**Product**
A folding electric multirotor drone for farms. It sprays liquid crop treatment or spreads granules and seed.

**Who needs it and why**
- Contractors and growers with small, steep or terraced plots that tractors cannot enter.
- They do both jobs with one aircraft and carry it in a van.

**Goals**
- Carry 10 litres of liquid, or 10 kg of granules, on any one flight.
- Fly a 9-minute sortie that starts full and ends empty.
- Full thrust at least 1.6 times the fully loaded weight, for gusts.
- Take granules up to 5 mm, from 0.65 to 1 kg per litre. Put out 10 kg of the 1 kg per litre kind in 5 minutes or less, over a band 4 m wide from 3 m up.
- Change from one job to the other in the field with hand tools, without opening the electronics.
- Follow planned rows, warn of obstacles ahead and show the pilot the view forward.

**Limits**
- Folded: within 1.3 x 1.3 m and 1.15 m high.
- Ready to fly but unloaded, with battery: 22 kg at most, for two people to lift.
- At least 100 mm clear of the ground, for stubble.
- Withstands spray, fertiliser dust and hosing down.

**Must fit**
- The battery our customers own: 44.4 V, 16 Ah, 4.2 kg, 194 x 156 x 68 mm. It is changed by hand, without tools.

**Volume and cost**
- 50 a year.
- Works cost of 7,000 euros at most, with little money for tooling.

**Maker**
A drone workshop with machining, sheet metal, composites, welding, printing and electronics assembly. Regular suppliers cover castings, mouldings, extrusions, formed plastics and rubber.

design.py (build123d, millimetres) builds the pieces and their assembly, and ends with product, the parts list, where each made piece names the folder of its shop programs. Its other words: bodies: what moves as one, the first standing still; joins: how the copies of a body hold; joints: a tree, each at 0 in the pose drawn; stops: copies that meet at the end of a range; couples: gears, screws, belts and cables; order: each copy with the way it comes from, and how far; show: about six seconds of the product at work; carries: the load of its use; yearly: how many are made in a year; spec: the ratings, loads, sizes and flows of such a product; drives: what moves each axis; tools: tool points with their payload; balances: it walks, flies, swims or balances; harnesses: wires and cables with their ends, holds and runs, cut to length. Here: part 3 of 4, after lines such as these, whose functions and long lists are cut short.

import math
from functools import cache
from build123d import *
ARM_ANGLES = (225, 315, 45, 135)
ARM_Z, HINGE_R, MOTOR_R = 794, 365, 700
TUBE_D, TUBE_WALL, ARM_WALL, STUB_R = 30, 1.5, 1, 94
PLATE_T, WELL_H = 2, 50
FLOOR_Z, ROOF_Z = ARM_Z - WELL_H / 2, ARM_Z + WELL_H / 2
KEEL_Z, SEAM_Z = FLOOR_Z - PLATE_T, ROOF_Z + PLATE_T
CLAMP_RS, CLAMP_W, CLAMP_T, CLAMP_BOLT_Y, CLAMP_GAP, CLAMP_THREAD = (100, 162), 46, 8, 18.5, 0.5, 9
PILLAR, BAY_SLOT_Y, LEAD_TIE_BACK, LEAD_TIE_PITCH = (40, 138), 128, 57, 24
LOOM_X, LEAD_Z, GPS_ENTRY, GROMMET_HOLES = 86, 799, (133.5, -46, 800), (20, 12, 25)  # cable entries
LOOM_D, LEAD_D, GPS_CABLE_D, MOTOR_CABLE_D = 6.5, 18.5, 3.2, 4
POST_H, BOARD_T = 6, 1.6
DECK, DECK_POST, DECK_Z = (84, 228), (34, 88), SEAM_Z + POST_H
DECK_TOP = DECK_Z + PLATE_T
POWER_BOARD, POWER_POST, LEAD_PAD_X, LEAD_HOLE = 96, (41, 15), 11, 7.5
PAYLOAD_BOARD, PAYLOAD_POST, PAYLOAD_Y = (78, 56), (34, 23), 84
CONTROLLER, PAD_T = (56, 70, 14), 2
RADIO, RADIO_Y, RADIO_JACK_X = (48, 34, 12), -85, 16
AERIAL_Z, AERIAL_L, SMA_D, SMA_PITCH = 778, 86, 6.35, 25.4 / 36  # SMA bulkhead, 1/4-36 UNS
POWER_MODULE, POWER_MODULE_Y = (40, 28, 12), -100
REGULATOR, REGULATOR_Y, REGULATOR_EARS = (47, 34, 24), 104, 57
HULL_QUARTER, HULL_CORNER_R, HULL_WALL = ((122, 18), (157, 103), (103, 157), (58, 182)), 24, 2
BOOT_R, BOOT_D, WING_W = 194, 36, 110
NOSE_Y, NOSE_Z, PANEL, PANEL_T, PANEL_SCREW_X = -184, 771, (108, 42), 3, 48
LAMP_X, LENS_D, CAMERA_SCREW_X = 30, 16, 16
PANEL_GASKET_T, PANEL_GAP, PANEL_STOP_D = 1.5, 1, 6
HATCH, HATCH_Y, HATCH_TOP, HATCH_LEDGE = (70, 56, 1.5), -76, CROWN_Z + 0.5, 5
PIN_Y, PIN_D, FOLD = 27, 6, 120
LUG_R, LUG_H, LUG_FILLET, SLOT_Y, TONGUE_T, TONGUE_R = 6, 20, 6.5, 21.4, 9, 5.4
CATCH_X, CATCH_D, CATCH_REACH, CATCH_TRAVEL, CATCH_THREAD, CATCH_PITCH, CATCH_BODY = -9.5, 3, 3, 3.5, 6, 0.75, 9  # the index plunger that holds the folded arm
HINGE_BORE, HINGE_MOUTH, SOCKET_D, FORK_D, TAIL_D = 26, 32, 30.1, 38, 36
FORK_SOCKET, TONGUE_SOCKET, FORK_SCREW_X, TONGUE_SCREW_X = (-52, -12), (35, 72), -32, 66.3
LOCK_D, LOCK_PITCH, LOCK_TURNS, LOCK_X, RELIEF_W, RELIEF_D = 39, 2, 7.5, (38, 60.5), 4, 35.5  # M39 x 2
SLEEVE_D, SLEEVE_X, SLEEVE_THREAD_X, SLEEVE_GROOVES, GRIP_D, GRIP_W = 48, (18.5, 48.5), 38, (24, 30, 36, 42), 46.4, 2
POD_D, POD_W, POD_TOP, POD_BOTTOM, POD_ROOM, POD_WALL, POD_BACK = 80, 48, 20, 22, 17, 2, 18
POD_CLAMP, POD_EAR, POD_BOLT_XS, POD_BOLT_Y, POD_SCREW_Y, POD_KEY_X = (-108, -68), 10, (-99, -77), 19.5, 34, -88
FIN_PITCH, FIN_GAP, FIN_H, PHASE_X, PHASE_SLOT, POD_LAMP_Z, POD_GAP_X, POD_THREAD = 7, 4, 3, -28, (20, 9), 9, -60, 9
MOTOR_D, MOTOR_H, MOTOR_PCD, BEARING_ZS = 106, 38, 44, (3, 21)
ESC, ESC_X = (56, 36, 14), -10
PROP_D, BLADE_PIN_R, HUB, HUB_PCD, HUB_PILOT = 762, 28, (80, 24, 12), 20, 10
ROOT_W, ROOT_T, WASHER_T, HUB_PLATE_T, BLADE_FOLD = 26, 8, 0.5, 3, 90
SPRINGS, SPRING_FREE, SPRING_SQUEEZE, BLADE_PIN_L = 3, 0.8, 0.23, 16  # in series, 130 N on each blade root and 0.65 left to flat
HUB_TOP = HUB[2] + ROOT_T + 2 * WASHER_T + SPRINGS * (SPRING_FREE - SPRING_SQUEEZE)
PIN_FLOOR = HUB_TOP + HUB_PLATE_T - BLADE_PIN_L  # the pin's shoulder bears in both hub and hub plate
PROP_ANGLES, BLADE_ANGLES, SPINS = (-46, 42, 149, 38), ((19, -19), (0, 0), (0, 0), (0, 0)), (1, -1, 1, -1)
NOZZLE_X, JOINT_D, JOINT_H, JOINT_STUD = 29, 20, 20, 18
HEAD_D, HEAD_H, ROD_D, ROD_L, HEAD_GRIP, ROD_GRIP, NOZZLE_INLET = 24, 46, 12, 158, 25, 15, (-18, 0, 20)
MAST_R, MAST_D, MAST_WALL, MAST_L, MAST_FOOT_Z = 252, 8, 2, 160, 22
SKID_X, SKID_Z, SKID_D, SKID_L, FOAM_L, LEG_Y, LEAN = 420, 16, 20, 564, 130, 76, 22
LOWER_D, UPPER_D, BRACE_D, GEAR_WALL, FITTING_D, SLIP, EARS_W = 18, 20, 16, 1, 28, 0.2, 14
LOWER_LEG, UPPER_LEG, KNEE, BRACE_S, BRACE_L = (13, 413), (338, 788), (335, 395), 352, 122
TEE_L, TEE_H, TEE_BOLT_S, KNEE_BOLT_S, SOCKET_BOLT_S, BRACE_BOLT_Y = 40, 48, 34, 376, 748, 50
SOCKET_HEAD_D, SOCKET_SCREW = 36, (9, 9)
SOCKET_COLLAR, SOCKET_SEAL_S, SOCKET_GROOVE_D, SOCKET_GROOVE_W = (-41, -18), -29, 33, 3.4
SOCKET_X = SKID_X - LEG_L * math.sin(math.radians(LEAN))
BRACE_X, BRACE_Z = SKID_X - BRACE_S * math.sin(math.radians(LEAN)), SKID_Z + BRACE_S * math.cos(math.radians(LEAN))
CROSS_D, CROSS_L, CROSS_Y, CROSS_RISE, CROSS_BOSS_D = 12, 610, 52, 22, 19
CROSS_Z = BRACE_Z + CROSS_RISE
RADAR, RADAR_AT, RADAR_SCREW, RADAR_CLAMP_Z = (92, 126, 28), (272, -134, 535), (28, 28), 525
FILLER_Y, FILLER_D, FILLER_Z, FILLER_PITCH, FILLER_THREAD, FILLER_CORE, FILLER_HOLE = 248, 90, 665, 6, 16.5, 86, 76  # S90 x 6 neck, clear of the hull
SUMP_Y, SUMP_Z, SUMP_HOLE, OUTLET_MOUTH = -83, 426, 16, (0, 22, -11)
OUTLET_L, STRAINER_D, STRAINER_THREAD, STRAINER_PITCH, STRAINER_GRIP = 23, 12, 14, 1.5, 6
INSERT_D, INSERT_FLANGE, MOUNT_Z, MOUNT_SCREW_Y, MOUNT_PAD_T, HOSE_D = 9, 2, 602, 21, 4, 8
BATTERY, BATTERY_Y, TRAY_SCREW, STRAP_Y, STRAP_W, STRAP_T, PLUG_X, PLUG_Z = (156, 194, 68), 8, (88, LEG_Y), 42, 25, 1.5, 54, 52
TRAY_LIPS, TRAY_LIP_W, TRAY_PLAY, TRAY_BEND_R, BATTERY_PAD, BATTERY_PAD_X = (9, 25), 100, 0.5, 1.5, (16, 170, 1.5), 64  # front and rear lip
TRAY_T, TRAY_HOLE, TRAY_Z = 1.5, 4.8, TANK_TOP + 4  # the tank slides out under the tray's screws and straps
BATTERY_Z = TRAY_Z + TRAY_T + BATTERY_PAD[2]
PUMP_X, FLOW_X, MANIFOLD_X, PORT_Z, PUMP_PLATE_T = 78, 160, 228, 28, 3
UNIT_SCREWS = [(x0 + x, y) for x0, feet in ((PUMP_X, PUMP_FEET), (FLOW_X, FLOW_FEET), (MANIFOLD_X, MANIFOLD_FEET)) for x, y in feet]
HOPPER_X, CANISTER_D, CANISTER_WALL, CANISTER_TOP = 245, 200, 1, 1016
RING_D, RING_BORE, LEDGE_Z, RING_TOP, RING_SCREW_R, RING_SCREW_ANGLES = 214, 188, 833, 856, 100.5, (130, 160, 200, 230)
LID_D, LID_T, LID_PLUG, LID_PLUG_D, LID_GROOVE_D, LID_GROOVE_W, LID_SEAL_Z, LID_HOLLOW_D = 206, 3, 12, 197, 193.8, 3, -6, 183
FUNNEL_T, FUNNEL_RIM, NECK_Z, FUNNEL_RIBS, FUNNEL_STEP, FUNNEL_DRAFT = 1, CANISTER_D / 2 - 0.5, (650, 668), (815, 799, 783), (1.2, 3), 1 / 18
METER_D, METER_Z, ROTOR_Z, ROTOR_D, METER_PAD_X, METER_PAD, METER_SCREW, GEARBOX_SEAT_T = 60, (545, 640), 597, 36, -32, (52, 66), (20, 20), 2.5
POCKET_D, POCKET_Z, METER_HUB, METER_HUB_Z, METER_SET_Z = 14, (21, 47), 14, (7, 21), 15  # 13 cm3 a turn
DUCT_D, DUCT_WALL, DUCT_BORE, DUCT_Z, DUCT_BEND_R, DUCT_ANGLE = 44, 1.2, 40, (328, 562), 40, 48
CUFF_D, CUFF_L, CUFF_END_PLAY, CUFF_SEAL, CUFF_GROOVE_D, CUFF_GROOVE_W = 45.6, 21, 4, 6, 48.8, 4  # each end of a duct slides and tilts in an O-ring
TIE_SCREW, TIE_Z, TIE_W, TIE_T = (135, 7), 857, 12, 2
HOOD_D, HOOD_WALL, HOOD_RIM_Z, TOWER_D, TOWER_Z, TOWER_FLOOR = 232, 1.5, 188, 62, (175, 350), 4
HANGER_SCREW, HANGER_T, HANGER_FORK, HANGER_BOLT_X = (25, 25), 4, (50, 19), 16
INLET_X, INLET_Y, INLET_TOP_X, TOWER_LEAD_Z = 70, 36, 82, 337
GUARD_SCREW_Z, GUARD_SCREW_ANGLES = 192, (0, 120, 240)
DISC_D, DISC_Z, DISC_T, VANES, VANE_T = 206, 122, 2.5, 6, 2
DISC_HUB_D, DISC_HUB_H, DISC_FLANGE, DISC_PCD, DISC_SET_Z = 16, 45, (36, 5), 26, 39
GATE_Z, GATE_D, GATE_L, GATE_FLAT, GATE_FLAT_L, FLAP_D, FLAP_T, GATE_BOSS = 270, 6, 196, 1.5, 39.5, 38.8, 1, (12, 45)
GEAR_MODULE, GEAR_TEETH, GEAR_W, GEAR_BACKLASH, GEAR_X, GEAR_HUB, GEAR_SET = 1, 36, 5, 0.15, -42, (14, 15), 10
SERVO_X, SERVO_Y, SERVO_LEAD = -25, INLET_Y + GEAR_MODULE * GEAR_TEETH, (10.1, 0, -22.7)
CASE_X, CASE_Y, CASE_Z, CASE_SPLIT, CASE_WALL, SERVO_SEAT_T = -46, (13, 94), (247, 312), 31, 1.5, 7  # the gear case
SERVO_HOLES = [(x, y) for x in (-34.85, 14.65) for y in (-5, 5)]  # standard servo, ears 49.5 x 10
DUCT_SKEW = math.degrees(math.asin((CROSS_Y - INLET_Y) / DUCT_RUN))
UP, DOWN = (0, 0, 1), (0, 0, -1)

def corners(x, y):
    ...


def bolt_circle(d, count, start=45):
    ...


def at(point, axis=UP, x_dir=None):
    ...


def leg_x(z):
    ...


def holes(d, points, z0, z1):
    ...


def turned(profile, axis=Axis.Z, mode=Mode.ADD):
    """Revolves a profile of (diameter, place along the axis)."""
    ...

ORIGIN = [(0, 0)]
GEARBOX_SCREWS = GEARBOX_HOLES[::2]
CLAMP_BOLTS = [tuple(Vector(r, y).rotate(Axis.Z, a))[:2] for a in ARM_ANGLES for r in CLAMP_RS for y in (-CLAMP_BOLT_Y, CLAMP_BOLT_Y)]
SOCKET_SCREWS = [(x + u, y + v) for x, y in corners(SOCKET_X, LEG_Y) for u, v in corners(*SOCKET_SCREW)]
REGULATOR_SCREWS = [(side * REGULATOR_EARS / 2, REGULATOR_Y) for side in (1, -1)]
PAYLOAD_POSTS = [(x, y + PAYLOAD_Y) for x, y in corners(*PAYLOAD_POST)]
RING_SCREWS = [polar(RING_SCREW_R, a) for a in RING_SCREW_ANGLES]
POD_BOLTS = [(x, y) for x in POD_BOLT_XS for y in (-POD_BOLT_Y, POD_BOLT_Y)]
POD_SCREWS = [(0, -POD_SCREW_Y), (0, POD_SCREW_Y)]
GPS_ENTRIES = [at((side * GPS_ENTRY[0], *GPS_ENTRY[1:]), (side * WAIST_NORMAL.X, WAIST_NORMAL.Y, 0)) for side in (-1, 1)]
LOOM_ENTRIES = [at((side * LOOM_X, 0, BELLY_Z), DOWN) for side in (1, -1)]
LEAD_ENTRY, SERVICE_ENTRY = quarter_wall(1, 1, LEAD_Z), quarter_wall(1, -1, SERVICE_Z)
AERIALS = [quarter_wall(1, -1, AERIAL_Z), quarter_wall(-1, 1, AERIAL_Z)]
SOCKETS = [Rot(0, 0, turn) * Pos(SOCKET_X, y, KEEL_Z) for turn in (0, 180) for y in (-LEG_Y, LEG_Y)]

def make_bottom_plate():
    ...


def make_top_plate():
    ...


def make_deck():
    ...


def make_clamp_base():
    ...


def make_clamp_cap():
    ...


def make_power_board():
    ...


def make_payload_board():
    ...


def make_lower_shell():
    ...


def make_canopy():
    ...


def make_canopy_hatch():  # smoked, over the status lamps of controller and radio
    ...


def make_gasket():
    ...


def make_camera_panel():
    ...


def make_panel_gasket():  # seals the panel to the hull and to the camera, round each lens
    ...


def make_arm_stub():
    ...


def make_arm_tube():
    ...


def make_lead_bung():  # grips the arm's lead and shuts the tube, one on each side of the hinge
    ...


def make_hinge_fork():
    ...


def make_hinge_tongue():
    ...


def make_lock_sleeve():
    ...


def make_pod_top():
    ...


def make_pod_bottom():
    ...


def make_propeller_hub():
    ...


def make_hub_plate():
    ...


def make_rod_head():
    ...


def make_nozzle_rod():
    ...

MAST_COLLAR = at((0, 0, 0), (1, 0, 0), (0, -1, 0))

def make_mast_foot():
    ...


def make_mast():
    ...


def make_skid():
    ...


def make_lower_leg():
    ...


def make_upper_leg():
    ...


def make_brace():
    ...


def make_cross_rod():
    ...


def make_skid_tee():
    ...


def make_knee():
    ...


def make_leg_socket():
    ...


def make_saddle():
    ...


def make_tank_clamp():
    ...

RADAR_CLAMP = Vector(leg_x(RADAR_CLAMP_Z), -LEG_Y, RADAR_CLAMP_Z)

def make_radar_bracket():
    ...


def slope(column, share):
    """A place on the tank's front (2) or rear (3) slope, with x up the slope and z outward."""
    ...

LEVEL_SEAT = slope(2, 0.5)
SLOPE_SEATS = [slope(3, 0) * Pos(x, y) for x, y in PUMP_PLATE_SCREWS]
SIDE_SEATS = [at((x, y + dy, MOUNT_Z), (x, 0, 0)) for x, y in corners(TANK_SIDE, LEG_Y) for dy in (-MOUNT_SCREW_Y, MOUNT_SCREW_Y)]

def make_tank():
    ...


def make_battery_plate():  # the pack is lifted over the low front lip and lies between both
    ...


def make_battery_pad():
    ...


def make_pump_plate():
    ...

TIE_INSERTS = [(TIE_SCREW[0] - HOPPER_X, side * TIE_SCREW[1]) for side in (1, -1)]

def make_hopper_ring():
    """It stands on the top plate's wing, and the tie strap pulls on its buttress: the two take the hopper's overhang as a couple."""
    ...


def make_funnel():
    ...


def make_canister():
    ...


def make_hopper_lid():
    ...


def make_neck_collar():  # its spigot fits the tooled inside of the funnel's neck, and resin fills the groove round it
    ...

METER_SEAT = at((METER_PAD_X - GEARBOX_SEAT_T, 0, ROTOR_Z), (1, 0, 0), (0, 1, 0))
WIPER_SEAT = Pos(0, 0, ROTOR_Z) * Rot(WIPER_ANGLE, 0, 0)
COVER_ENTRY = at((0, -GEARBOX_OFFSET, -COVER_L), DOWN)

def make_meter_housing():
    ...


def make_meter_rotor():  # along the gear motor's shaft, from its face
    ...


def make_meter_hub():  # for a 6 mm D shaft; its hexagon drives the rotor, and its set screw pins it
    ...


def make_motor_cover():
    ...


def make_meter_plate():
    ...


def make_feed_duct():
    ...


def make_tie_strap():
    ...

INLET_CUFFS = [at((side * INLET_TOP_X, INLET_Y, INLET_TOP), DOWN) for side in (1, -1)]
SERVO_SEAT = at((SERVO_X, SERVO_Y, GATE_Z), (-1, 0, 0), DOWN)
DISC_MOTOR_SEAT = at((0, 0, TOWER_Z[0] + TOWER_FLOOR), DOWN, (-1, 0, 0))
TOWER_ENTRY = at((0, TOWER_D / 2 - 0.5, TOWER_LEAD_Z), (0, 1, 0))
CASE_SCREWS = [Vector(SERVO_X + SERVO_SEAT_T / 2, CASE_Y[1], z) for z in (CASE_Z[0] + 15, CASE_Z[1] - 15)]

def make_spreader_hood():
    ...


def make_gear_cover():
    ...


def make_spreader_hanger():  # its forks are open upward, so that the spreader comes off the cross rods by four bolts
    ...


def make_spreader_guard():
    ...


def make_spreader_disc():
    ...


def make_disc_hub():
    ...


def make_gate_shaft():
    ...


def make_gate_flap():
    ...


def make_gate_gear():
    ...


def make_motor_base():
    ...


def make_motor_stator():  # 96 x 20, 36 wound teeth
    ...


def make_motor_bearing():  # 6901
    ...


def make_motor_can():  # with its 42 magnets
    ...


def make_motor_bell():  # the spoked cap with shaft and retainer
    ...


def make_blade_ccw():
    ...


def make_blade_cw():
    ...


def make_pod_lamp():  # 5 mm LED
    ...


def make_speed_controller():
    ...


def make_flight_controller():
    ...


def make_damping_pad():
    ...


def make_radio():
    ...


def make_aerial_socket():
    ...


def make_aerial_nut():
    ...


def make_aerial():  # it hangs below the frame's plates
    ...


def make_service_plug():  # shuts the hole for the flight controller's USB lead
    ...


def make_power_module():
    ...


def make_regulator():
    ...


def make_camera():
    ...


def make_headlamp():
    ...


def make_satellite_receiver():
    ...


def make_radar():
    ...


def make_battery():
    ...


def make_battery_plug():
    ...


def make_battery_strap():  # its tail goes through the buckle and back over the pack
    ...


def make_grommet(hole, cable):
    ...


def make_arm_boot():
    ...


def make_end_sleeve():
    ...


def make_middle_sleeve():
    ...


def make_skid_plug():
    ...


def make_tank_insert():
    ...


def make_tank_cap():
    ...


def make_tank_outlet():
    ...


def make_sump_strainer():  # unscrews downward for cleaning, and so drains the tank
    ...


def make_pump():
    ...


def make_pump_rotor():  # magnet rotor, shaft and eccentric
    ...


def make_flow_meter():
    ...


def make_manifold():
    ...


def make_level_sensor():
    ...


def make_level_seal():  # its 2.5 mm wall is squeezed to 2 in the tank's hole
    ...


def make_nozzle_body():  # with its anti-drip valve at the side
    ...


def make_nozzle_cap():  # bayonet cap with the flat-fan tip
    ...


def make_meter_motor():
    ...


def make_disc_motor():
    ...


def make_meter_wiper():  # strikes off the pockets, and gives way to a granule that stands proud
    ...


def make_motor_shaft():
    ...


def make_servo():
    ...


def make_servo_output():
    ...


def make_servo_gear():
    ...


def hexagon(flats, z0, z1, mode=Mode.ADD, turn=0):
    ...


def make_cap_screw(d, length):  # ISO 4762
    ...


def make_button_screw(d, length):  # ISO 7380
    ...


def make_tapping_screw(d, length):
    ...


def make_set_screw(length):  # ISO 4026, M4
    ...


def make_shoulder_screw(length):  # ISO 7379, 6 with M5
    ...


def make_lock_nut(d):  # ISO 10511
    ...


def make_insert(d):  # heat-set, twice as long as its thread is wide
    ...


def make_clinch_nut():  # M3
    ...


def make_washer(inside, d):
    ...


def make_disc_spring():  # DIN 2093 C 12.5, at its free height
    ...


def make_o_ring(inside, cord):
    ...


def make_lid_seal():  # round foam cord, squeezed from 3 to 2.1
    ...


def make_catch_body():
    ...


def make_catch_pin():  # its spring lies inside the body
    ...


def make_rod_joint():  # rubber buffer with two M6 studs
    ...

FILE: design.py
def spacer_body(length):
    turned([(0, 0), (5.6, 0), (6.5, 0.45), (6.5, length - 0.45), (5.6, length), (0, length)])
    hexagon(5.5, 0, length, Mode.INTERSECT, 30)


def make_pillar():
    with BuildPart() as pillar:
        spacer_body(WELL_H)
        holes(3, ORIGIN, 0, 8)
        holes(3, ORIGIN, WELL_H - 8, WELL_H)
    return pillar.part


@cache
def make_standoff():
    with BuildPart() as standoff:
        spacer_body(POST_H)
        turned([(0, 0), (2.35, 0), (2.35, -0.75), (3, -0.75), (3, -5.7), (2.4, -6), (0, -6)])
        holes(3, ORIGIN, 1.5, POST_H)
    return standoff.part


# Where the copies stand

def on(frames, *places):
    return [frame * place for frame in frames for place in places]


def spots(points, z, axis=UP):
    return [at((x, y, z), axis) for x, y in points]


def bolts(frames, grip):
    """Places of a bolt and of its nut along the z of each frame."""
    return on(frames, Pos(0, 0, grip / 2)), on(frames, at((0, 0, -grip / 2), DOWN))


def across(y, z):
    return at((0, y, z), (1, 0, 0))


def pinch(d):
    return at((d / 2 + 8, 0, 0), (0, 1, 0))

FLIP, HALF_TURN = Rot(180, 0, 0), Rot(0, 0, 180)
ALONG_X, ALONG_Y = at((0, 0, 0), (1, 0, 0), UP), at((0, 0, 0), (0, 1, 0), (1, 0, 0))
SIDES = [Location(), HALF_TURN]  # left, right

ARMS = [Pos(0, 0, ARM_Z) * Rot(0, 0, angle) for angle in ARM_ANGLES]
HINGES, PODS = on(ARMS, Pos(HINGE_R, 0)), on(ARMS, Pos(MOTOR_R, 0))
MOTORS = on(PODS, Pos(0, 0, POD_TOP))
BELLS = [motor * Rot(0, 0, angle - arm) for motor, angle, arm in zip(MOTORS, PROP_ANGLES, ARM_ANGLES)]
HUBS = on(BELLS, Pos(0, 0, MOTOR_H))
PINS = on(HUBS, *on(SIDES, Pos(BLADE_PIN_R, 0, HUB[2])))
BLADES = [pin * Pos(0, 0, WASHER_T + ROOT_T / 2) * Rot(0, 0, BLADE_ANGLES[k // 2][k % 2]) for k, pin in enumerate(PINS)]
HEADS = on(PODS, Pos(NOZZLE_X, 0, -POD_BOTTOM - JOINT_H))
NOZZLES = on(HEADS, Pos(0, 0, HEAD_GRIP - HEAD_H - ROD_L))
MAST_FEET = on(ARMS[:2], Pos(MAST_R, 0))
CATCHES = on(HINGES, Pos(CATCH_X, PIN_Y, -LUG_H / 2) * FLIP)

GEARS = on(SIDES, Pos(SKID_X, 0, SKID_Z) * Rot(0, -LEAN, 0))
LEGS = on(GEARS, Pos(0, -LEG_Y), Pos(0, LEG_Y))
SADDLES = on(SIDES, Pos(BRACE_X, 0, BRACE_Z))
TANK_CLAMPS = on(SIDES, *[Pos(leg_x(MOUNT_Z), y, MOUNT_Z) for y in (-LEG_Y, LEG_Y)])
TRAY_SEATS = on(SIDES, *spots([(TRAY_SCREW[0], y) for y in (-LEG_Y, LEG_Y)], TRAY_Z + TRAY_T, DOWN))
GEAR_BOLTS, GEAR_NUTS = bolts(on(GEARS, *[across(side * y, s) for side in (-1, 1) for y, s in (
    (LEG_Y, 0), (LEG_Y, TEE_BOLT_S), (LEG_Y, KNEE_BOLT_S), (BRACE_BOLT_Y, BRACE_S))]), FITTING_D + 1)
SOCKET_BOLTS, SOCKET_NUTS = bolts(on(GEARS, *[at((0, y, SOCKET_BOLT_S), (0, y, 0)) for y in (-LEG_Y, LEG_Y)]), FITTING_D + 1)
PINCHES = [*on(TANK_CLAMPS, Rot(0, -LEAN, 0) * pinch(UPPER_D)), *on(SADDLES, at((0, 0, 0), (0, 1, 0), DOWN) * pinch(BRACE_D)),
           Pos(RADAR_CLAMP) * Rot(0, -LEAN, 0) * HALF_TURN * pinch(UPPER_D), *on(MAST_FEET, MAST_COLLAR * pinch(TUBE_D))]
HEAD_WASHERS, NUT_WASHERS = bolts(PINCHES, EARS_W)
PINCH_BOLTS, PINCH_NUTS = bolts(PINCHES, EARS_W + 2 * WASHER_T)
RADAR_SEAT = at(RADAR_AT, (0, -1, 0), (1, 0, 0))
PANEL_SEAT = at((0, NOSE_Y + PANEL_T, NOSE_Z), (0, -1, 0), (1, 0, 0))
CAMERA_SEAT = PANEL_SEAT * Pos(0, 0, -PANEL_GAP)

PUMP_DECK = slope(3, 0) * Pos(0, 0, INSERT_FLANGE + PUMP_PLATE_T)
BATTERY_SEAT = Pos(0, BATTERY_Y, BATTERY_Z)
CONTROLLER_SEAT = Pos(0, 0, DECK_TOP + PAD_T)

HOPPERS = on(SIDES, Pos(HOPPER_X, 0))
METER_HOUSINGS = on(HOPPERS, Rot(0, 0, -90))  # each drive draws out along the aircraft, clear of tank and legs
METERS = on(METER_HOUSINGS, METER_SEAT)
DUCTS = [hopper * Rot(0, 0, side * DUCT_SKEW) for hopper, side in zip(HOPPERS, (1, -1))]
SPREADER = Pos(0, -CROSS_Y)
GATE, DISC_HUB = SPREADER * Pos(0, INLET_Y, GATE_Z), SPREADER * Pos(0, 0, DISC_Z + DISC_T)
SERVO, DISC_MOTOR, GATE_GEAR = SPREADER * SERVO_SEAT, SPREADER * DISC_MOTOR_SEAT, GATE * Pos(GEAR_X, 0) * ALONG_X
FLAPS = on([GATE], *[Pos(x, 0, GATE_FLAT) for x in (INLET_X, -INLET_X)])
HANGER_BOLTS, HANGER_NUTS = bolts([at((x, y, CROSS_Z), (0, y, 0)) for x, y in corners(HANGER_BOLT_X, CROSS_Y)], HANGER_FORK[1])

PLACES = {
    "Bottom plate": [Pos(0, 0, KEEL_Z)],
    "Floor nut": spots(corners(*POWER_POST) + REGULATOR_SCREWS, KEEL_Z, DOWN),
    "Base screw": spots(CLAMP_BOLTS, KEEL_Z, DOWN),
    "Pillar": spots(corners(*PILLAR), FLOOR_Z),
    "Clamp base": on(ARMS, *[Pos(r, 0) * FLIP for r in CLAMP_RS]),
    "Clamp cap": on(ARMS, *[Pos(r, 0) for r in CLAMP_RS]),
    "Stub key screw": on(ARMS, Pos(CLAMP_RS[0], 0, WELL_H / 2 - 0.2)),
    "Top plate": [Pos(0, 0, ROOF_Z)],
    "Roof nut": spots(corners(*DECK_POST), ROOF_Z, DOWN),
    "Clamp bolt": spots(CLAMP_BOLTS, SEAM_Z),
    "Lower shell": [Location()],
    "Belly screw": spots(corners(*PILLAR), KEEL_Z - 2, DOWN),
    "Loom grommet": LOOM_ENTRIES,
    "Lead grommet": [LEAD_ENTRY],
    "Mast grommet": GPS_ENTRIES,
    "Arm boot": on(ARMS, Pos(BOOT_R, 0) * ALONG_X),
    "Service plug": [SERVICE_ENTRY],
    "Aerial socket": AERIALS,
    "Aerial nut": AERIALS,
    "Aerial": AERIALS,
    "Gasket": [Pos(0, 0, SEAM_Z)],
    "Canopy": [Location()],
    "Canopy hatch": [Pos(0, HATCH_Y, HATCH_TOP - HATCH[2])],
    "Sealing washer": spots(corners(*PILLAR), SEAM_Z + 2),
    "Canopy screw": spots(corners(*PILLAR), SEAM_Z + 2 + WASHER_T),
    "Camera panel": [PANEL_SEAT],
    "Panel gasket": [PANEL_SEAT * Pos(0, 0, -PANEL_GASKET_T)],
    "Camera": [CAMERA_SEAT],
    "Headlamp": on([CAMERA_SEAT], *on(SIDES, Pos(LAMP_X, 0))),
    "Camera screw": on([PANEL_SEAT], *on(SIDES, Pos(CAMERA_SCREW_X, 0, PANEL_T))),
    "Panel screw": on([PANEL_SEAT], *on(SIDES, Pos(PANEL_SCREW_X, 0, PANEL_T))),
    "Standoff": spots(corners(*POWER_POST), FLOOR_Z) + spots(corners(*DECK_POST), SEAM_Z) + spots(PAYLOAD_POSTS, DECK_TOP),
    "Standoff screw": spots(corners(*POWER_POST), FLOOR_Z + POST_H + BOARD_T) + spots(corners(*DECK_POST), DECK_TOP) + spots(PAYLOAD_POSTS, DECK_TOP + POST_H + BOARD_T),
    "Power board": [Pos(0, 0, FLOOR_Z + POST_H)],
    "Regulator": [Pos(0, REGULATOR_Y, FLOOR_Z)],
    "Regulator screw": spots(REGULATOR_SCREWS, FLOOR_Z + 2),
    "Power module": [Pos(0, POWER_MODULE_Y, FLOOR_Z)],
    "Deck": [Pos(0, 0, DECK_Z)],
    "Deck nut": spots(PAYLOAD_POSTS, DECK_Z, DOWN),
    "Damping pad": [Pos(0, 0, DECK_TOP)],
    "Flight controller": [CONTROLLER_SEAT],
    "Radio": [Pos(0, RADIO_Y, DECK_TOP)],
    "Payload board": [Pos(0, PAYLOAD_Y, DECK_TOP + POST_H)],

    "Arm stub": on(ARMS, Pos(STUB_R, 0) * ALONG_X),
    "Hinge fork": HINGES,
    "Fork screw": on(HINGES, Pos(FORK_SCREW_X, 0, FORK_D / 2), FLIP * Pos(FORK_SCREW_X, 0, FORK_D / 2)),
    "Hinge pin": on(HINGES, Pos(0, PIN_Y, -LUG_H / 2)),
    "Hinge nut": on(HINGES, Pos(0, PIN_Y, -LUG_H / 2) * FLIP),
    "Catch body": CATCHES,
    "Catch pin": CATCHES,
    "Hinge tongue": HINGES,
    "Lock sleeve": HINGES,
    "Sleeve ring": on(HINGES, Pos(LOCK_X[0] - RELIEF_W / 2, 0) * ALONG_X),
    "Tongue screw": on(HINGES, Pos(TONGUE_SCREW_X, 0, TAIL_D / 2), FLIP * Pos(TONGUE_SCREW_X, 0, TAIL_D / 2)),
    "Arm tube": on(HINGES, Pos(TONGUE_SOCKET[0], 0) * ALONG_X),
    "Lead bung": on(ARMS, Pos(STUB_R + 26, 0) * ALONG_X, Pos(MOTOR_R + POD_CLAMP[1] - 12, 0) * ALONG_X),
    "Pod top": PODS,
    "Pod bottom": PODS,
    "Pod bolt": on(PODS, *spots(POD_BOLTS, POD_EAR)),
    "Pod key screw": on(PODS, Pos(POD_KEY_X, 0, POD_TOP)),
    "Pod screw": on(PODS, *spots(POD_SCREWS, -POD_BOTTOM, DOWN)),
    "Pod lamp": on(PODS, Pos(POD_D / 2 - POD_WALL - 1.1, 0, POD_LAMP_Z) * ALONG_X),
    "Speed controller": on(PODS, Pos(ESC_X, 0, -POD_ROOM)),
    "Motor base": MOTORS,
    "Motor stator": MOTORS,
    "Motor bearing": on(MOTORS, *[Pos(0, 0, z) for z in BEARING_ZS]),
    "Motor screw": on(PODS, *spots(bolt_circle(MOTOR_PCD, 4), POD_ROOM, DOWN)),
    "Motor can": BELLS,
    "Motor bell": BELLS,
    "Propeller hub": HUBS,
    "Hub plate": on(HUBS, Pos(0, 0, HUB_TOP)),
    "Hub screw": on(HUBS, *spots(bolt_circle(HUB_PCD, 4), HUB_TOP + HUB_PLATE_T)),
    "Blade pin": on(PINS, Pos(0, 0, PIN_FLOOR - HUB[2])),
    "Blade washer": PINS,
    "Friction washer": on(PINS, Pos(0, 0, WASHER_T + ROOT_T)),
    "Disc spring": on(PINS, *[Pos(0, 0, 2 * WASHER_T + ROOT_T + k * (SPRING_FREE - SPRING_SQUEEZE) + k % 2 * SPRING_FREE) * Rot(180 * k, 0, 0) for k in range(SPRINGS)]),
    "Blade CCW": [place for k, place in enumerate(BLADES) if SPINS[k // 2] > 0],
    "Blade CW": [place for k, place in enumerate(BLADES) if SPINS[k // 2] < 0],
    "Rod joint": HEADS,
    "Rod head": HEADS,
    "Head insert": HEADS,
    "Nozzle rod": NOZZLES,
    "Nozzle body": NOZZLES,
    "Nozzle cap": NOZZLES,
    "Mast foot": MAST_FEET,
    "Mast": on(MAST_FEET, Pos(0, 0, MAST_FOOT_Z)),
    "Satellite receiver": on(MAST_FEET, Pos(0, 0, MAST_FOOT_Z + MAST_L)),

    "Leg socket": SOCKETS,
    "Socket ring": on(SOCKETS, Rot(0, -LEAN, 0) * Pos(0, 0, SOCKET_SEAL_S)),
    "Socket insert": on(SIDES, *[Pos(SOCKET_X + u, y + v, KEEL_Z) for y in (-LEG_Y, LEG_Y) for u, v in corners(*SOCKET_SCREW)]),
    "Socket screw": spots(SOCKET_SCREWS, FLOOR_Z),
    "Upper leg": on(LEGS, Pos(0, 0, UPPER_LEG[0])),
    "Knee": on(GEARS, *on(SIDES, Pos(0, -LEG_Y, BRACE_S))),
    "Brace": on(GEARS, Pos(0, 0, BRACE_S) * ALONG_Y),
    "Lower leg": on(LEGS, Pos(0, 0, LOWER_LEG[0])),
    "Skid tee": LEGS,
    "Skid": on(GEARS, ALONG_Y),
    "End sleeve": on(GEARS, *on(SIDES[::-1], Pos(0, (SKID_L - FOAM_L) / 2) * ALONG_Y)),
    "Middle sleeve": on(GEARS, ALONG_Y),
    "Skid plug": on(GEARS, *on(SIDES[::-1], Pos(0, SKID_L / 2) * ALONG_Y)),
    "Leg bolt": GEAR_BOLTS + SOCKET_BOLTS,
    "Leg nut": GEAR_NUTS + SOCKET_NUTS,
    "Tank clamp": TANK_CLAMPS,
    "Saddle": SADDLES,
    "Pinch washer": HEAD_WASHERS + NUT_WASHERS,
    "Pinch bolt": PINCH_BOLTS,
    "Pinch nut": PINCH_NUTS,
    "Radar bracket": [Pos(RADAR_CLAMP)],
    "Radar": [RADAR_SEAT],
    "Radar screw": on([RADAR_SEAT], *spots(corners(*RADAR_SCREW), -MOUNT_PAD_T, DOWN)),

    "Tank": [Location()],
    "Tank insert": SLOPE_SEATS + SIDE_SEATS,
    "Tank screw": on(SIDE_SEATS, Pos(0, 0, INSERT_FLANGE + MOUNT_PAD_T)),
    "Plate screw": on(SLOPE_SEATS, Pos(0, 0, INSERT_FLANGE + PUMP_PLATE_T)),
    "Tank cap": [Pos(0, FILLER_Y, FILLER_Z)],
    "Tank outlet": [Pos(0, SUMP_Y, SUMP_Z)],
    "Sump strainer": [Pos(0, SUMP_Y, SUMP_Z)],
    "Level sensor": [LEVEL_SEAT],
    "Level seal": [LEVEL_SEAT],
    "Battery plate": [Pos(0, BATTERY_Y, TRAY_Z)],
    "Tray insert": TRAY_SEATS,
    "Tray screw": on(TRAY_SEATS, Pos(0, 0, TRAY_T)),
    "Battery pad": on([BATTERY_SEAT], *on(SIDES, Pos(BATTERY_PAD_X, 0, -BATTERY_PAD[2]))),
    "Battery": [BATTERY_SEAT],
    "Battery strap": on([BATTERY_SEAT], *on(SIDES, Pos(0, STRAP_Y))),
    "Battery plug": [BATTERY_SEAT * Pos(PLUG_X, BATTERY[1] / 2, PLUG_Z)],
    "Pump plate": [PUMP_DECK * Pos(0, 0, -PUMP_PLATE_T)],
    "Pump": [PUMP_DECK * Pos(PUMP_X, 0)],
    "Pump rotor": [PUMP_DECK * Pos(PUMP_X, 0, PORT_Z)],
    "Flow meter": [PUMP_DECK * Pos(FLOW_X, 0)],
    "Manifold": [PUMP_DECK * Pos(MANIFOLD_X, 0)],
    "Pump screw": on([PUMP_DECK], *spots(UNIT_SCREWS, 3)),

    "Hopper ring": HOPPERS,
    "Ring insert": on(HOPPERS, *spots(RING_SCREWS, SEAM_Z, DOWN)),
    "Tie insert": on(HOPPERS, *spots(TIE_INSERTS, TIE_Z)),
    "Ring screw": on(HOPPERS, *spots(RING_SCREWS, ROOF_Z, DOWN)),
    "Funnel": HOPPERS,
    "Canister": on(HOPPERS, Pos(0, 0, LEDGE_Z + FUNNEL_T)),
    "Hopper lid": on(HOPPERS, Pos(0, 0, CANISTER_TOP)),
    "Lid seal": on(HOPPERS, Pos(0, 0, CANISTER_TOP + LID_SEAL_Z)),
    "Neck collar": HOPPERS,
    "Meter housing": METER_HOUSINGS,
    "Meter wiper": on(METER_HOUSINGS, WIPER_SEAT),
    "Meter plate": METERS,
    "Motor cover": METERS,
    "Motor grommet": [*on(METERS, COVER_ENTRY), SPREADER * TOWER_ENTRY],
    "Meter screw": on(METERS, *spots(corners(*METER_SCREW), -HULL_WALL, DOWN)),
    "Meter motor": METERS,
    "Meter shaft": METERS,
    "Meter hub": METERS,
    "Meter rotor": METERS,
    "Meter set screw": on(METERS, Pos(0, 14.5, METER_SET_Z) * ALONG_Y),
    "Gearbox screw": on([*METERS, DISC_MOTOR], *spots(GEARBOX_SCREWS, GEARBOX_SEAT_T)),
    "Feed duct": DUCTS,
    "Duct ring": on([*on(HOPPERS, Pos(0, 0, METER_Z[0])), *on([SPREADER], *INLET_CUFFS)], Pos(0, 0, CUFF_SEAL)),
    "Tie strap": [Pos(0, 0, TIE_Z)],
    "Tie screw": spots(corners(*TIE_SCREW), TIE_Z + TIE_T),

    "Cross rod": [Pos(0, y, CROSS_Z) * ALONG_X for y in (-CROSS_Y, CROSS_Y)],
    "Rod screw": spots(corners(BRACE_X, CROSS_Y), CROSS_Z + CROSS_BOSS_D / 2 + 0.5),
    "Spreader hanger": [SPREADER],
    "Hanger bolt": HANGER_BOLTS,
    "Hanger nut": HANGER_NUTS,
    "Hanger screw": on([SPREADER], *spots(corners(*HANGER_SCREW), TOWER_Z[1] + HANGER_T)),
    "Spreader hood": [SPREADER],
    "Spreader guard": [SPREADER],
    "Guard screw": [SPREADER * Rot(0, 0, angle) * Pos(HOOD_D / 2, 0, GUARD_SCREW_Z) * ALONG_X for angle in GUARD_SCREW_ANGLES],
    "Disc motor": [DISC_MOTOR],
    "Disc shaft": [DISC_MOTOR],
    "Disc hub": [DISC_HUB],
    "Spreader disc": [DISC_HUB * Pos(0, 0, -DISC_T)],
    "Disc screw": on([DISC_HUB], *spots(bolt_circle(DISC_PCD, 3, 0), -DISC_T, DOWN)),
    "Set screw": [DISC_HUB * Pos(0, 7.5, DISC_SET_Z) * ALONG_Y, GATE * Pos(GEAR_X + GEAR_SET, 0, GATE_FLAT + 5)],
    "Gate shaft": [GATE],
    "Gate flap": FLAPS,
    "Flap screw": on(FLAPS, Pos(0, 0, FLAP_T)),
    "Gate gear": [GATE_GEAR],
    "Servo": [SERVO],
    "Servo output": [SERVO],
    "Servo gear": [SERVO * Pos(0, 0, SERVO_X - GEAR_X) * FLIP * Rot(0, 0, 180 / GEAR_TEETH)],
    "Horn screw": [SERVO * Pos(0, 0, SERVO_X - GEAR_X)],
    "Servo screw": on([SERVO], *spots(SERVO_HOLES, 2.5)),
    "Gear cover": [SPREADER],
    "Cover screw": [SPREADER * Pos(screw + (0, CASE_WALL, 0)) * ALONG_Y for screw in CASE_SCREWS],
}

# Hinges and pods are black in front and coloured behind
TWO_TONE = {"Hinge fork": "#d9692a", "Hinge tongue": "#d9692a", "Lock sleeve": "#d9692a", "Pod top": "#b3141c", "Pod bottom": "#b3141c"}
for shape in TWO_TONE:
    PLACES[f"Front {shape.lower()}"], PLACES[f"Rear {shape.lower()}"] = PLACES[shape][:2], PLACES[shape][2:]


def placed(name, piece):
    return [place * piece for place in PLACES[name]]


if __name__ == "__main__":
    assembly = Compound(children=[
        *placed("Bottom plate", make_bottom_plate()),  # Bottom plate
        *placed("Floor nut", make_clinch_nut()),  # Floor nut
        *placed("Base screw", make_button_screw(3, 8)),  # Base screw
        *placed("Pillar", make_pillar()),  # Pillar
        *placed("Clamp base", make_clamp_base()),  # Clamp base
        *placed("Clamp cap", make_clamp_cap()),  # Clamp cap
        *placed("Stub key screw", make_set_screw(12)),  # Stub key screw
        *placed("Top plate", make_top_plate()),  # Top plate
        *placed("Roof nut", make_clinch_nut()),  # Roof nut
        *placed("Clamp bolt", make_cap_screw(3, 35)),  # Clamp bolt
        *placed("Lower shell", make_lower_shell()),  # Lower shell
        *placed("Belly screw", make_button_screw(3, 10)),  # Belly screw
        *placed("Loom grommet", make_grommet(GROMMET_HOLES[0], LOOM_D)),  # Loom grommet
        *placed("Lead grommet", make_grommet(GROMMET_HOLES[2], LEAD_D)),  # Lead grommet
        *placed("Mast grommet", make_grommet(GROMMET_HOLES[1], GPS_CABLE_D)),  # Mast grommet
        *placed("Arm boot", make_arm_boot()),  # Arm boot
        *placed("Service plug", make_service_plug()),  # Service plug
        *placed("Aerial socket", make_aerial_socket()),  # Aerial socket
        *placed("Aerial nut", make_aerial_nut()),  # Aerial nut
        *placed("Aerial", make_aerial()),  # Aerial
        *placed("Gasket", make_gasket()),  # Gasket
        *placed("Canopy", make_canopy()),  # Canopy
        *placed("Canopy hatch", make_canopy_hatch()),  # Canopy hatch
        *placed("Sealing washer", make_washer(3.2, 7)),  # Sealing washer
        *placed("Canopy screw", make_button_screw(3, 10)),  # Canopy screw
        *placed("Camera panel", make_camera_panel()),  # Camera panel
        *placed("Panel gasket", make_panel_gasket()),  # Panel gasket
        *placed("Camera", make_camera()),  # Camera
        *placed("Headlamp", make_headlamp()),  # Headlamp
        *placed("Camera screw", make_button_screw(3, 8)),  # Camera screw
        *placed("Panel screw", make_tapping_screw(2.9, 9.5)),  # Panel screw
        *placed("Standoff", make_standoff()),  # Standoff
        *placed("Standoff screw", make_button_screw(3, 5)),  # Standoff screw
        *placed("Power board", make_power_board()),  # Power board
        *placed("Regulator", make_regulator()),  # Regulator
        *placed("Regulator screw", make_button_screw(3, 6)),  # Regulator screw
        *placed("Power module", make_power_module()),  # Power module
        *placed("Deck", make_deck()),  # Deck
        *placed("Deck nut", make_clinch_nut()),  # Deck nut
        *placed("Damping pad", make_damping_pad()),  # Damping pad
        *placed("Flight controller", make_flight_controller()),  # Flight controller
        *placed("Radio", make_radio()),  # Radio
        *placed("Payload board", make_payload_board()),  # Payload board
        *placed("Arm stub", make_arm_stub()),  # Arm stub
        *placed("Front hinge fork", make_hinge_fork()),  # Front hinge fork
        *placed("Rear hinge fork", make_hinge_fork()),  # Rear hinge fork
        *placed("Fork screw", make_button_screw(4, 6)),  # Fork screw
        *placed("Hinge pin", make_shoulder_screw(LUG_H)),  # Hinge pin
        *placed("Hinge nut", make_lock_nut(5)),  # Hinge nut
        *placed("Catch body", make_catch_body()),  # Catch body
        *placed("Catch pin", make_catch_pin()),  # Catch pin
        *placed("Front hinge tongue", make_hinge_tongue()),  # Front hinge tongue
        *placed("Rear hinge tongue", make_hinge_tongue()),  # Rear hinge tongue
        *placed("Front lock sleeve", make_lock_sleeve()),  # Front lock sleeve
        *placed("Rear lock sleeve", make_lock_sleeve()),  # Rear lock sleeve
        *placed("Sleeve ring", make_o_ring(35, 2.5)),  # Sleeve ring
        *placed("Tongue screw", make_cap_screw(3, 4)),  # Tongue screw
        *placed("Arm tube", make_arm_tube()),  # Arm tube
        *placed("Lead bung", make_lead_bung()),  # Lead bung
        *placed("Front pod top", make_pod_top()),  # Front pod top
        *placed("Rear pod top", make_pod_top()),  # Rear pod top
        *placed("Front pod bottom", make_pod_bottom()),  # Front pod bottom
        *placed("Rear pod bottom", make_pod_bottom()),  # Rear pod bottom
        *placed("Pod bolt", make_cap_screw(4, 20)),  # Pod bolt
        *placed("Pod key screw", make_button_screw(3, 6)),  # Pod key screw
        *placed("Pod screw", make_cap_screw(3, 30)),  # Pod screw
        *placed("Pod lamp", make_pod_lamp()),  # Pod lamp
        *placed("Speed controller", make_speed_controller()),  # Speed controller
        *placed("Motor base", make_motor_base()),  # Motor base
        *placed("Motor stator", make_motor_stator()),  # Motor stator
        *placed("Motor bearing", make_motor_bearing()),  # Motor bearing
        *placed("Motor screw", make_cap_screw(4, 10)),  # Motor screw
        *placed("Motor can", make_motor_can()),  # Motor can
        *placed("Motor bell", make_motor_bell()),  # Motor bell
        *placed("Propeller hub", make_propeller_hub()),  # Propeller hub
        *placed("Hub plate", make_hub_plate()),  # Hub plate
        *placed("Hub screw", make_cap_screw(3, 35)),  # Hub screw
        *placed("Blade pin", make_shoulder_screw(BLADE_PIN_L)),  # Blade pin
        *placed("Blade washer", make_washer(6.4, 18)),  # Blade washer
        *placed("Friction washer", make_washer(6.4, 18)),  # Friction washer
        *placed("Disc spring", make_disc_spring()),  # Disc spring
        *placed("Blade CCW", make_blade_ccw()),  # Blade CCW
        *placed("Blade CW", make_blade_cw()),  # Blade CW
        *placed("Rod joint", make_rod_joint()),  # Rod joint
        *placed("Rod head", make_rod_head()),  # Rod head
        *placed("Head insert", make_insert(6)),  # Head insert
        *placed("Nozzle rod", make_nozzle_rod()),  # Nozzle rod
        *placed("Nozzle body", make_nozzle_body()),  # Nozzle body
        *placed("Nozzle cap", make_nozzle_cap()),  # Nozzle cap
        *placed("Mast foot", make_mast_foot()),  # Mast foot
        *placed("Mast", make_mast()),  # Mast
        *placed("Satellite receiver", make_satellite_receiver()),  # Satellite receiver
        *placed("Leg socket", make_leg_socket()),  # Leg socket
        *placed("Socket ring", make_o_ring(SOCKET_GROOVE_D, 2.5)),  # Socket ring
        *placed("Socket insert", make_insert(3)),  # Socket insert
        *placed("Socket screw", make_button_screw(3, 8)),  # Socket screw
        *placed("Upper leg", make_upper_leg()),  # Upper leg
        *placed("Knee", make_knee()),  # Knee
        *placed("Brace", make_brace()),  # Brace
        *placed("Lower leg", make_lower_leg()),  # Lower leg
        *placed("Skid tee", make_skid_tee()),  # Skid tee
        *placed("Skid", make_skid()),  # Skid
        *placed("End sleeve", make_end_sleeve()),  # End sleeve
        *placed("Middle sleeve", make_middle_sleeve()),  # Middle sleeve
        *placed("Skid plug", make_skid_plug()),  # Skid plug
        *placed("Leg bolt", make_cap_screw(3, 35)),  # Leg bolt
        *placed("Leg nut", make_lock_nut(3)),  # Leg nut
        *placed("Tank clamp", make_tank_clamp()),  # Tank clamp
        *placed("Saddle", make_saddle()),  # Saddle
        *placed("Pinch washer", make_washer(3.2, 7)),  # Pinch washer
        *placed("Pinch bolt", make_cap_screw(3, 20)),  # Pinch bolt
        *placed("Pinch nut", make_lock_nut(3)),  # Pinch nut
        *placed("Radar bracket", make_radar_bracket()),  # Radar bracket
        *placed("Radar", make_radar()),  # Radar
        *placed("Radar screw", make_button_screw(3, 10)),  # Radar screw
        *placed("Tank", make_tank()),  # Tank
        *placed("Tank insert", make_tank_insert()),  # Tank insert
        *placed("Tank screw", make_button_screw(5, 12)),  # Tank screw
        *placed("Plate screw", make_button_screw(5, 10)),  # Plate screw
        *placed("Tank cap", make_tank_cap()),  # Tank cap
        *placed("Tank outlet", make_tank_outlet()),  # Tank outlet
        *placed("Sump strainer", make_sump_strainer()),  # Sump strainer
        *placed("Level sensor", make_level_sensor()),  # Level sensor

        *placed("Level seal", make_level_seal()),  # Level seal
        *placed("Battery plate", make_battery_plate()),  # Battery plate
        *placed("Tray insert", make_insert(4)),  # Tray insert
        *placed("Tray screw", make_button_screw(4, 10)),  # Tray screw
        *placed("Battery pad", make_battery_pad()),  # Battery pad
        *placed("Battery", make_battery()),  # Battery
        *placed("Battery strap", make_battery_strap()),  # Battery strap
        *placed("Battery plug", make_battery_plug()),  # Battery plug
        *placed("Pump plate", make_pump_plate()),  # Pump plate
        *placed("Pump", make_pump()),  # Pump
        *placed("Pump rotor", make_pump_rotor()),  # Pump rotor
        *placed("Flow meter", make_flow_meter()),  # Flow meter
        *placed("Manifold", make_manifold()),  # Manifold
        *placed("Pump screw", make_button_screw(3, 6)),  # Pump screw
        *placed("Hopper ring", make_hopper_ring()),  # Hopper ring
        *placed("Ring insert", make_insert(3)),  # Ring insert
        *placed("Tie insert", make_insert(4)),  # Tie insert
        *placed("Ring screw", make_button_screw(3, 8)),  # Ring screw
        *placed("Funnel", make_funnel()),  # Funnel
        *placed("Canister", make_canister()),  # Canister
        *placed("Hopper lid", make_hopper_lid()),  # Hopper lid
        *placed("Lid seal", make_lid_seal()),  # Lid seal
        *placed("Neck collar", make_neck_collar()),  # Neck collar
        *placed("Meter housing", make_meter_housing()),  # Meter housing
        *placed("Meter wiper", make_meter_wiper()),  # Meter wiper
        *placed("Meter plate", make_meter_plate()),  # Meter plate
        *placed("Motor cover", make_motor_cover()),  # Motor cover
        *placed("Motor grommet", make_grommet(GROMMET_HOLES[1], MOTOR_CABLE_D)),  # Motor grommet
        *placed("Meter screw", make_tapping_screw(2.9, 13)),  # Meter screw
        *placed("Meter motor", make_meter_motor()),  # Meter motor
        *placed("Meter shaft", make_motor_shaft()),  # Meter shaft
        *placed("Meter hub", make_meter_hub()),  # Meter hub
        *placed("Meter rotor", make_meter_rotor()),  # Meter rotor
        *placed("Meter set screw", make_set_screw(12)),  # Meter set screw
        *placed("Gearbox screw", make_button_screw(3, 5)),  # Gearbox screw
        *placed("Feed duct", make_feed_duct()),  # Feed duct
        *placed("Duct ring", make_o_ring(DUCT_D - 1, 3)),  # Duct ring
        *placed("Tie strap", make_tie_strap()),  # Tie strap
        *placed("Tie screw", make_button_screw(4, 10)),  # Tie screw
        *placed("Cross rod", make_cross_rod()),  # Cross rod
        *placed("Rod screw", make_tapping_screw(2.9, 9.5)),  # Rod screw
        *placed("Spreader hanger", make_spreader_hanger()),  # Spreader hanger
        *placed("Hanger bolt", make_cap_screw(3, 25)),  # Hanger bolt
        *placed("Hanger nut", make_lock_nut(3)),  # Hanger nut
        *placed("Hanger screw", make_tapping_screw(2.9, 13)),  # Hanger screw
        *placed("Spreader hood", make_spreader_hood()),  # Spreader hood
        *placed("Spreader guard", make_spreader_guard()),  # Spreader guard
        *placed("Guard screw", make_tapping_screw(2.9, 9.5)),  # Guard screw
        *placed("Disc motor", make_disc_motor()),  # Disc motor
        *placed("Disc shaft", make_motor_shaft()),  # Disc shaft
        *placed("Disc hub", make_disc_hub()),  # Disc hub
        *placed("Spreader disc", make_spreader_disc()),  # Spreader disc
        *placed("Disc screw", make_button_screw(3, 8)),  # Disc screw
        *placed("Set screw", make_set_screw(5)),  # Set screw
        *placed("Gate shaft", make_gate_shaft()),  # Gate shaft
        *placed("Gate flap", make_gate_flap()),  # Gate flap
        *placed("Flap screw", make_button_screw(3, 5)),  # Flap screw
        *placed("Gate gear", make_gate_gear()),  # Gate gear
        *placed("Servo", make_servo()),  # Servo
        *placed("Servo output", make_servo_output()),  # Servo output
        *placed("Servo gear", make_servo_gear()),  # Servo gear
        *placed("Horn screw", make_button_screw(3, 5)),  # Horn screw
        *placed("Servo screw", make_tapping_screw(3.5, 9.5)),  # Servo screw
        *placed("Gear cover", make_gear_cover()),  # Gear cover
        *placed("Cover screw", make_tapping_screw(2.9, 9.5)),  # Cover screw
    ])


# The parts list

def made(material, finish, **more):
    return {"material": material, "finish": finish, **more}


def unit(name, material, finish, grams, *threads, **more):
    return {"bought": name, "material": material, "finish": finish, "grams": grams, **({"threads": list(threads)} if threads else {}), **more}


def thread(d, start, end, male=False, pitch=None):
    return {"male": male, "d": d, "pitch": pitch or {3: 0.5, 4: 0.7, 5: 0.8, 6: 1}[d], "from": list(start), "to": list(end)}


def tapped(d, points, z0, z1):
    return [thread(d, (x, y, z0), (x, y, z1)) for x, y in points]


ALUMINIUM, BLACK, BRIGHT = "aluminium 6061-T6", "#1c1c1e anodised aluminium", "aluminium"
MOTOR = "brushless outrunner motor 9620, 100 KV, 12S, 3.6 N m"
PUMP = "diaphragm pump 5 L/min with brushless motor and driver, 44 V 60 W"
NOZZLE = "flat-fan spray nozzle with anti-drip valve and 8 mm push-in inlet"
CAMERA = "FPV camera with two LED lamps, 5 V 2 W"
METER_MOTOR, DISC_DRIVE = "gear motor 37 mm, 12 V, 100 rpm, 0.35 N m", "gear motor 37 mm, 12 V, 600 rpm, 0.06 N m"
FLOAT_SWITCH = "side-mounted float switch with push-in seal, for a 16 mm hole"
GATE_SERVO = "hobby servo standard 60 g, digital, 180 deg, 2 N m, waterproof to IP67"
OUTLET = "spin-weld tank outlet for 12 mm hose, with screw-out strainer and seal"
CATCH = "index plunger M6x0.75, pin 3, travel 3.5, with rest position, stainless"
BULKHEAD = "sealed SMA bulkhead jack with nut and RG178 lead"
PIN_THREAD = thread(5, (0, 0, 0), (0, 0, -9.5), True)

MADE = {
    **dict.fromkeys(("Bottom plate", "Top plate", "Deck", "Clamp base", "Clamp cap", "Arm stub", "Arm tube", "Hinge fork", "Pod top", "Pod bottom", "Propeller hub", "Hub plate",
                     "Nozzle rod", "Tie strap", "Brace", "Cross rod", "Pump plate"), made(ALUMINIUM, BLACK)),
    **dict.fromkeys(("Mast", "Skid", "Meter plate", "Disc hub"), made(ALUMINIUM, BRIGHT)),
    **dict.fromkeys(("Camera panel", "Mast foot", "Leg socket", "Knee", "Skid tee", "Tank clamp", "Saddle", "Radar bracket", "Feed duct", "Spreader hanger",
                     "Motor cover", "Rod head"), made("PA12", "black plastic")),
    **dict.fromkeys(("Lower shell", "Canopy", "Meter rotor"), made("PA12", "#f0f0ea plastic")),
    **dict.fromkeys(("End sleeve", "Middle sleeve", "Damping pad", "Gasket", "Panel gasket"), made("foam", "black foam")),
    **dict.fromkeys(("Power board", "Payload board"), made("FR4", "green")),
    "Hinge tongue": made(ALUMINIUM, BLACK, threads=[thread(LOCK_D, (LOCK_X[1], 0, 0), (LOCK_X[0], 0, 0), True, LOCK_PITCH)]),
    "Lock sleeve": made(ALUMINIUM, BLACK, threads=[thread(LOCK_D, (SLEEVE_X[1], 0, 0), (SLEEVE_THREAD_X, 0, 0), False, LOCK_PITCH)]),
    **dict.fromkeys(("Lead bung", "Battery pad"), made("rubber EPDM", "black rubber")),
    "Canopy hatch": made("acrylic", "#77797a plastic"),
    "Upper leg": made("aluminium 7075-T6", BLACK),
    "Lower leg": made("aluminium 7075-T6", BRIGHT),
    "Tank": made("HDPE", "#e9e7dc plastic"),
    "Hopper ring": made("PA12", "#d9a053 plastic"),
    "Funnel": made("PETG", "clear"),
    "Canister": made("ASA", "#222325 plastic"),
    "Hopper lid": made("plywood", "#dcb183 plywood"),
    "Neck collar": made("PA12", "#e0a060 plastic"),
    "Meter housing": made("PA12", "#b4b2ac plastic"),
    "Battery plate": made("aluminium 5052-H32", BLACK),
    **dict.fromkeys(("Spreader hood", "Gear cover"), made("PA12", "#0a5cc0 plastic")),
    "Spreader guard": made("PA12", "#e8e4cc plastic"),
    "Spreader disc": made("PA12", "#e0b818 plastic"),
    "Gate shaft": made("stainless steel 303", "stainless steel"),
    "Gate flap": made("stainless steel 304", "stainless steel"),
    "Gate gear": made(ALUMINIUM, BLACK),
    "Meter hub": made("stainless steel 303", "stainless steel"),
}
PIECES = {}
for name, entry in MADE.items():
    entry = {"folder": name.lower().replace(" ", "_"), **entry}
    if name in TWO_TONE:
        PIECES[f"Front {name.lower()}"], PIECES[f"Rear {name.lower()}"] = entry, {**entry, "finish": f"{TWO_TONE[name]} anodised aluminium"}
    else:
        PIECES[name] = entry

# Machine screws, set screws and blade pins without a lock nut are set with medium threadlocker
STANDARD = {
    "ISO4762 M3x4": ["Tongue screw"], "ISO4762 M3x20": ["Pinch bolt"], "ISO4762 M3x25": ["Hanger bolt"], "ISO4762 M3x30": ["Pod screw"],
    "ISO4762 M3x35": ["Leg bolt", "Clamp bolt", "Hub screw"], "ISO4762 M4x10": ["Motor screw"], "ISO4762 M4x20": ["Pod bolt"],
    "ISO7380 M3x5": ["Standoff screw", "Gearbox screw", "Flap screw", "Horn screw"], "ISO7380 M3x6": ["Pump screw", "Regulator screw", "Pod key screw"],
    "ISO7380 M3x8": ["Base screw", "Camera screw", "Socket screw", "Ring screw", "Disc screw"],
    "ISO7380 M3x10": ["Belly screw", "Canopy screw", "Radar screw"],
    "ISO7380 M4x6": ["Fork screw"], "ISO7380 M4x10": ["Tie screw", "Tray screw"], "ISO7380 M5x10": ["Plate screw"], "ISO7380 M5x12": ["Tank screw"], "ISO4026 M4x5": ["Set screw"],
    "TAPPING 2.9x9.5": ["Panel screw", "Cover screw", "Rod screw", "Guard screw"], "TAPPING 2.9x13": ["Hanger screw", "Meter screw"], "TAPPING 3.5x9.5": ["Servo screw"],
    "ISO10511 M3": ["Leg nut", "Pinch nut", "Hanger nut"], "ISO7040 M5": ["Hinge nut"], "INSERT M3x6": ["Socket insert", "Ring insert"], "INSERT M4x8": ["Tie insert", "Tray insert"],
    "INSERT M6x12": ["Head insert"], "ORING 35x2.5": ["Sleeve ring"], "ORING 33x2.5": ["Socket ring"], "ORING 43x3": ["Duct ring"],
    "ISO4026 M4x12": ["Stub key screw", "Meter set screw"], "CLINCH M3": ["Floor nut", "Roof nut", "Deck nut"], "ISO7089 M3": ["Pinch washer"], "NYLON M3": ["Sealing washer"],
}
STAINLESS = {"material": "stainless steel A2", "finish": "stainless steel"}
PIECES |= {name: {"bought": standard, **(STAINLESS if standard.startswith(("ISO", "TAPPING")) else {})} for standard, names in STANDARD.items() for name in names}
PIECES |= {
    "Pillar": unit("hexagon standoff M3 x 50, female-female, 5.5 across flats, brass", "brass", "brass", 10.4, *tapped(3, ORIGIN, 0, 8), *tapped(3, ORIGIN, WELL_H, WELL_H - 8)),
    "Standoff": unit("male-female hexagon standoff M3 x 6 + 6, 5.5 across flats, brass", "brass", "brass", 1.4, *tapped(3, ORIGIN, POST_H, 1.5), thread(3, (0, 0, -0.75), (0, 0, -6), True)),
    "Hinge pin": unit("shoulder screw 6 x 20, M5, ISO 7379, stainless", "stainless steel", "stainless steel", 8.2, PIN_THREAD),
    "Blade pin": unit("shoulder screw 6 x 16, M5, ISO 7379, stainless", "stainless steel", "stainless steel", 7.3, PIN_THREAD),
    "Blade washer": unit("PTFE washer 6.4 x 18 x 0.5", "PTFE", "white plastic", 0.2),
    "Friction washer": unit("shim washer 6.4 x 18 x 0.5, hard stainless", "stainless steel", "stainless steel", 0.9),
    "Disc spring": unit("disc spring DIN 2093 C, 12.5 x 6.2 x 0.35, 151 N", "stainless spring steel 301", "stainless steel", 0.25, flexible=True),
    "Lead grommet": unit("rubber grommet for a 25 mm hole, 25 x 19, 2 mm panel", "rubber", "black rubber", 3, flexible=True),
    "Loom grommet": unit("rubber grommet, blind, for a 20 mm hole, 20 x 15, 2 mm panel", "rubber", "black rubber", 2, flexible=True),
    **dict.fromkeys(("Mast grommet", "Motor grommet"), unit("rubber grommet, blind, for a 12 mm hole, 12 x 8, 2 mm panel", "rubber", "black rubber", 0.8, flexible=True)),
    "Service plug": unit("silicone blanking plug for an 18 mm hole, 2 mm panel", "silicone", "#e3cf3c rubber", 2, flexible=True),
    "Aerial socket": unit(BULKHEAD, "brass", "brass", 4, thread(SMA_D, (0, 0, 9), (0, 0, -1), True, SMA_PITCH)),
    "Aerial nut": unit(BULKHEAD, "brass", "brass", 0.4, thread(SMA_D, (0, 0, 0), (0, 0, 2), False, SMA_PITCH)),
    "Aerial": unit("2.4 GHz whip aerial, right-angle SMA, 2 dBi", "ABS", "black plastic", 8, thread(SMA_D, (0, 0, 4), (0, 0, 9), False, SMA_PITCH)),
    "Catch body": unit(CATCH, "stainless steel", "stainless steel", 4, thread(CATCH_THREAD, (0, 0, 0), (0, 0, -5), True, CATCH_PITCH)),
    "Catch pin": unit(CATCH, "stainless steel", "black plastic", 3),
    "Arm boot": unit("EPDM sleeve grommet for a 30 mm tube in a 36 mm hole", "rubber EPDM", "black rubber", 11),
    "Lid seal": unit("EPDM foam cord 3 mm, 618 long", "foam", "black foam", 1.5),
    "Skid plug": unit("tube end plug or cap, plug for tube dia. 20 x 1-2", "polyethylene", "black plastic", 1.5),
    "Rod joint": unit("rubber buffer mount 20 x 20 M6, two studs 18 mm", "rubber", "black rubber", 20,
                      thread(6, (0, 0, 0), (0, 0, -JOINT_STUD), True), thread(6, (0, 0, JOINT_H), (0, 0, JOINT_H + JOINT_STUD), True)),
    "Motor base": unit(MOTOR, "aluminium", BLACK, 95, *tapped(4, bolt_circle(MOTOR_PCD, 4), 0, 7)),
    "Motor stator": unit(MOTOR, "copper", "copper", 450),
    "Motor bearing": unit(MOTOR, "steel", "steel", 11),
    "Motor can": unit(MOTOR, "steel", "black paint", 165),
    "Motor bell": unit(MOTOR, "aluminium", "#dcb866 anodised aluminium", 100, *tapped(3, bolt_circle(HUB_PCD, 4), MOTOR_H, MOTOR_H - 10)),
    "Speed controller": unit("potted field-oriented speed controller 80 A, 12S, with lamp output", "aluminium", "black plastic", 75),
    "Pod lamp": unit("LED 5 mm, white, 20 mA", "epoxy", "white plastic", 0.3),
    "Blade CCW": unit("folding propeller blade 30 x 9 inch, counter-clockwise", "PA6-GF30", "#4a4e58 plastic", 80),
    "Blade CW": unit("folding propeller blade 30 x 9 inch, clockwise", "PA6-GF30", "#4a4e58 plastic", 80),
    "Nozzle body": unit(NOZZLE, "PA6-GF30", "black plastic", 30),
    "Nozzle cap": unit(NOZZLE, "acetal (POM)", "#1c8a55 plastic", 10),
    "Flight controller": unit("agricultural flight controller with gyros, accelerometers and barometer, 5 V 3 W", "aluminium", "dark grey paint", 90),
    "Radio": unit("2.4 GHz control and video radio with two SMA aerial jacks, 5 V 2 W", "ABS", "black plastic", 25),
    "Power module": unit("power module, 12S to 5 V 3 A, with voltage sensing", "aluminium", "dark grey paint", 30),
    "Regulator": unit("step-down regulator 15-60 V to 12 V 6 A", "aluminium", "black paint", 72),
    "Camera": unit(CAMERA, "ABS", "black plastic", 35, *tapped(3, [(-CAMERA_SCREW_X, 0), (CAMERA_SCREW_X, 0)], 0, -6)),
    "Headlamp": unit(CAMERA, "PC", "white plastic", 1.5),
    "Satellite receiver": unit("GNSS receiver with compass, 70 mm, for an 8 mm mast, 5 V", "ASA", "white plastic", 45),
    "Radar": unit("24 GHz obstacle radar, CAN, 5 V 2 W", "ASA", "white plastic", 220, *tapped(3, corners(*RADAR_SCREW), 0, 7)),
    "Battery": unit("lithium polymer battery 12S 44.4 V 16 Ah 25 C, sleeved, with protection circuit and thermistor", "PVC", "#8c8e8c plastic", 4200),
    "Battery plug": unit("anti-spark battery plug, two poles, splash-proof, 180 A, 400 A peak, for 25 mm2", "PA6", "yellow plastic", 40),
    "Battery strap": unit("hook-and-loop cinch strap with buckle, 25 x 600", "fabric", "black fabric", 16),
    "Tank insert": unit("spin-weld blind insert with an M5 brass thread, for polyethylene tanks", "HDPE", "white plastic", 3,
                        *tapped(5, ORIGIN, INSERT_FLANGE, -8)),
    "Tank cap": unit("vented tank cap S90 x 6 with seal", "PP", "black plastic", 45),
    "Tank outlet": unit(OUTLET, "HDPE", "white plastic", 8, thread(STRAINER_THREAD, (0, 0, -OUTLET_L), (0, 0, STRAINER_GRIP - OUTLET_L), False, STRAINER_PITCH)),
    "Sump strainer": unit(OUTLET, "PP", "white plastic", 4, thread(STRAINER_THREAD, (0, 0, STRAINER_GRIP - OUTLET_L), (0, 0, -OUTLET_L), True, STRAINER_PITCH)),
    "Level sensor": unit(FLOAT_SWITCH, "PP", "black plastic", 14),
    "Level seal": unit(FLOAT_SWITCH, "rubber FKM", "black rubber", 3),
    "Pump": unit(PUMP, "PP", "black plastic", 310),
    "Pump rotor": unit(PUMP, "steel", "steel", 80),
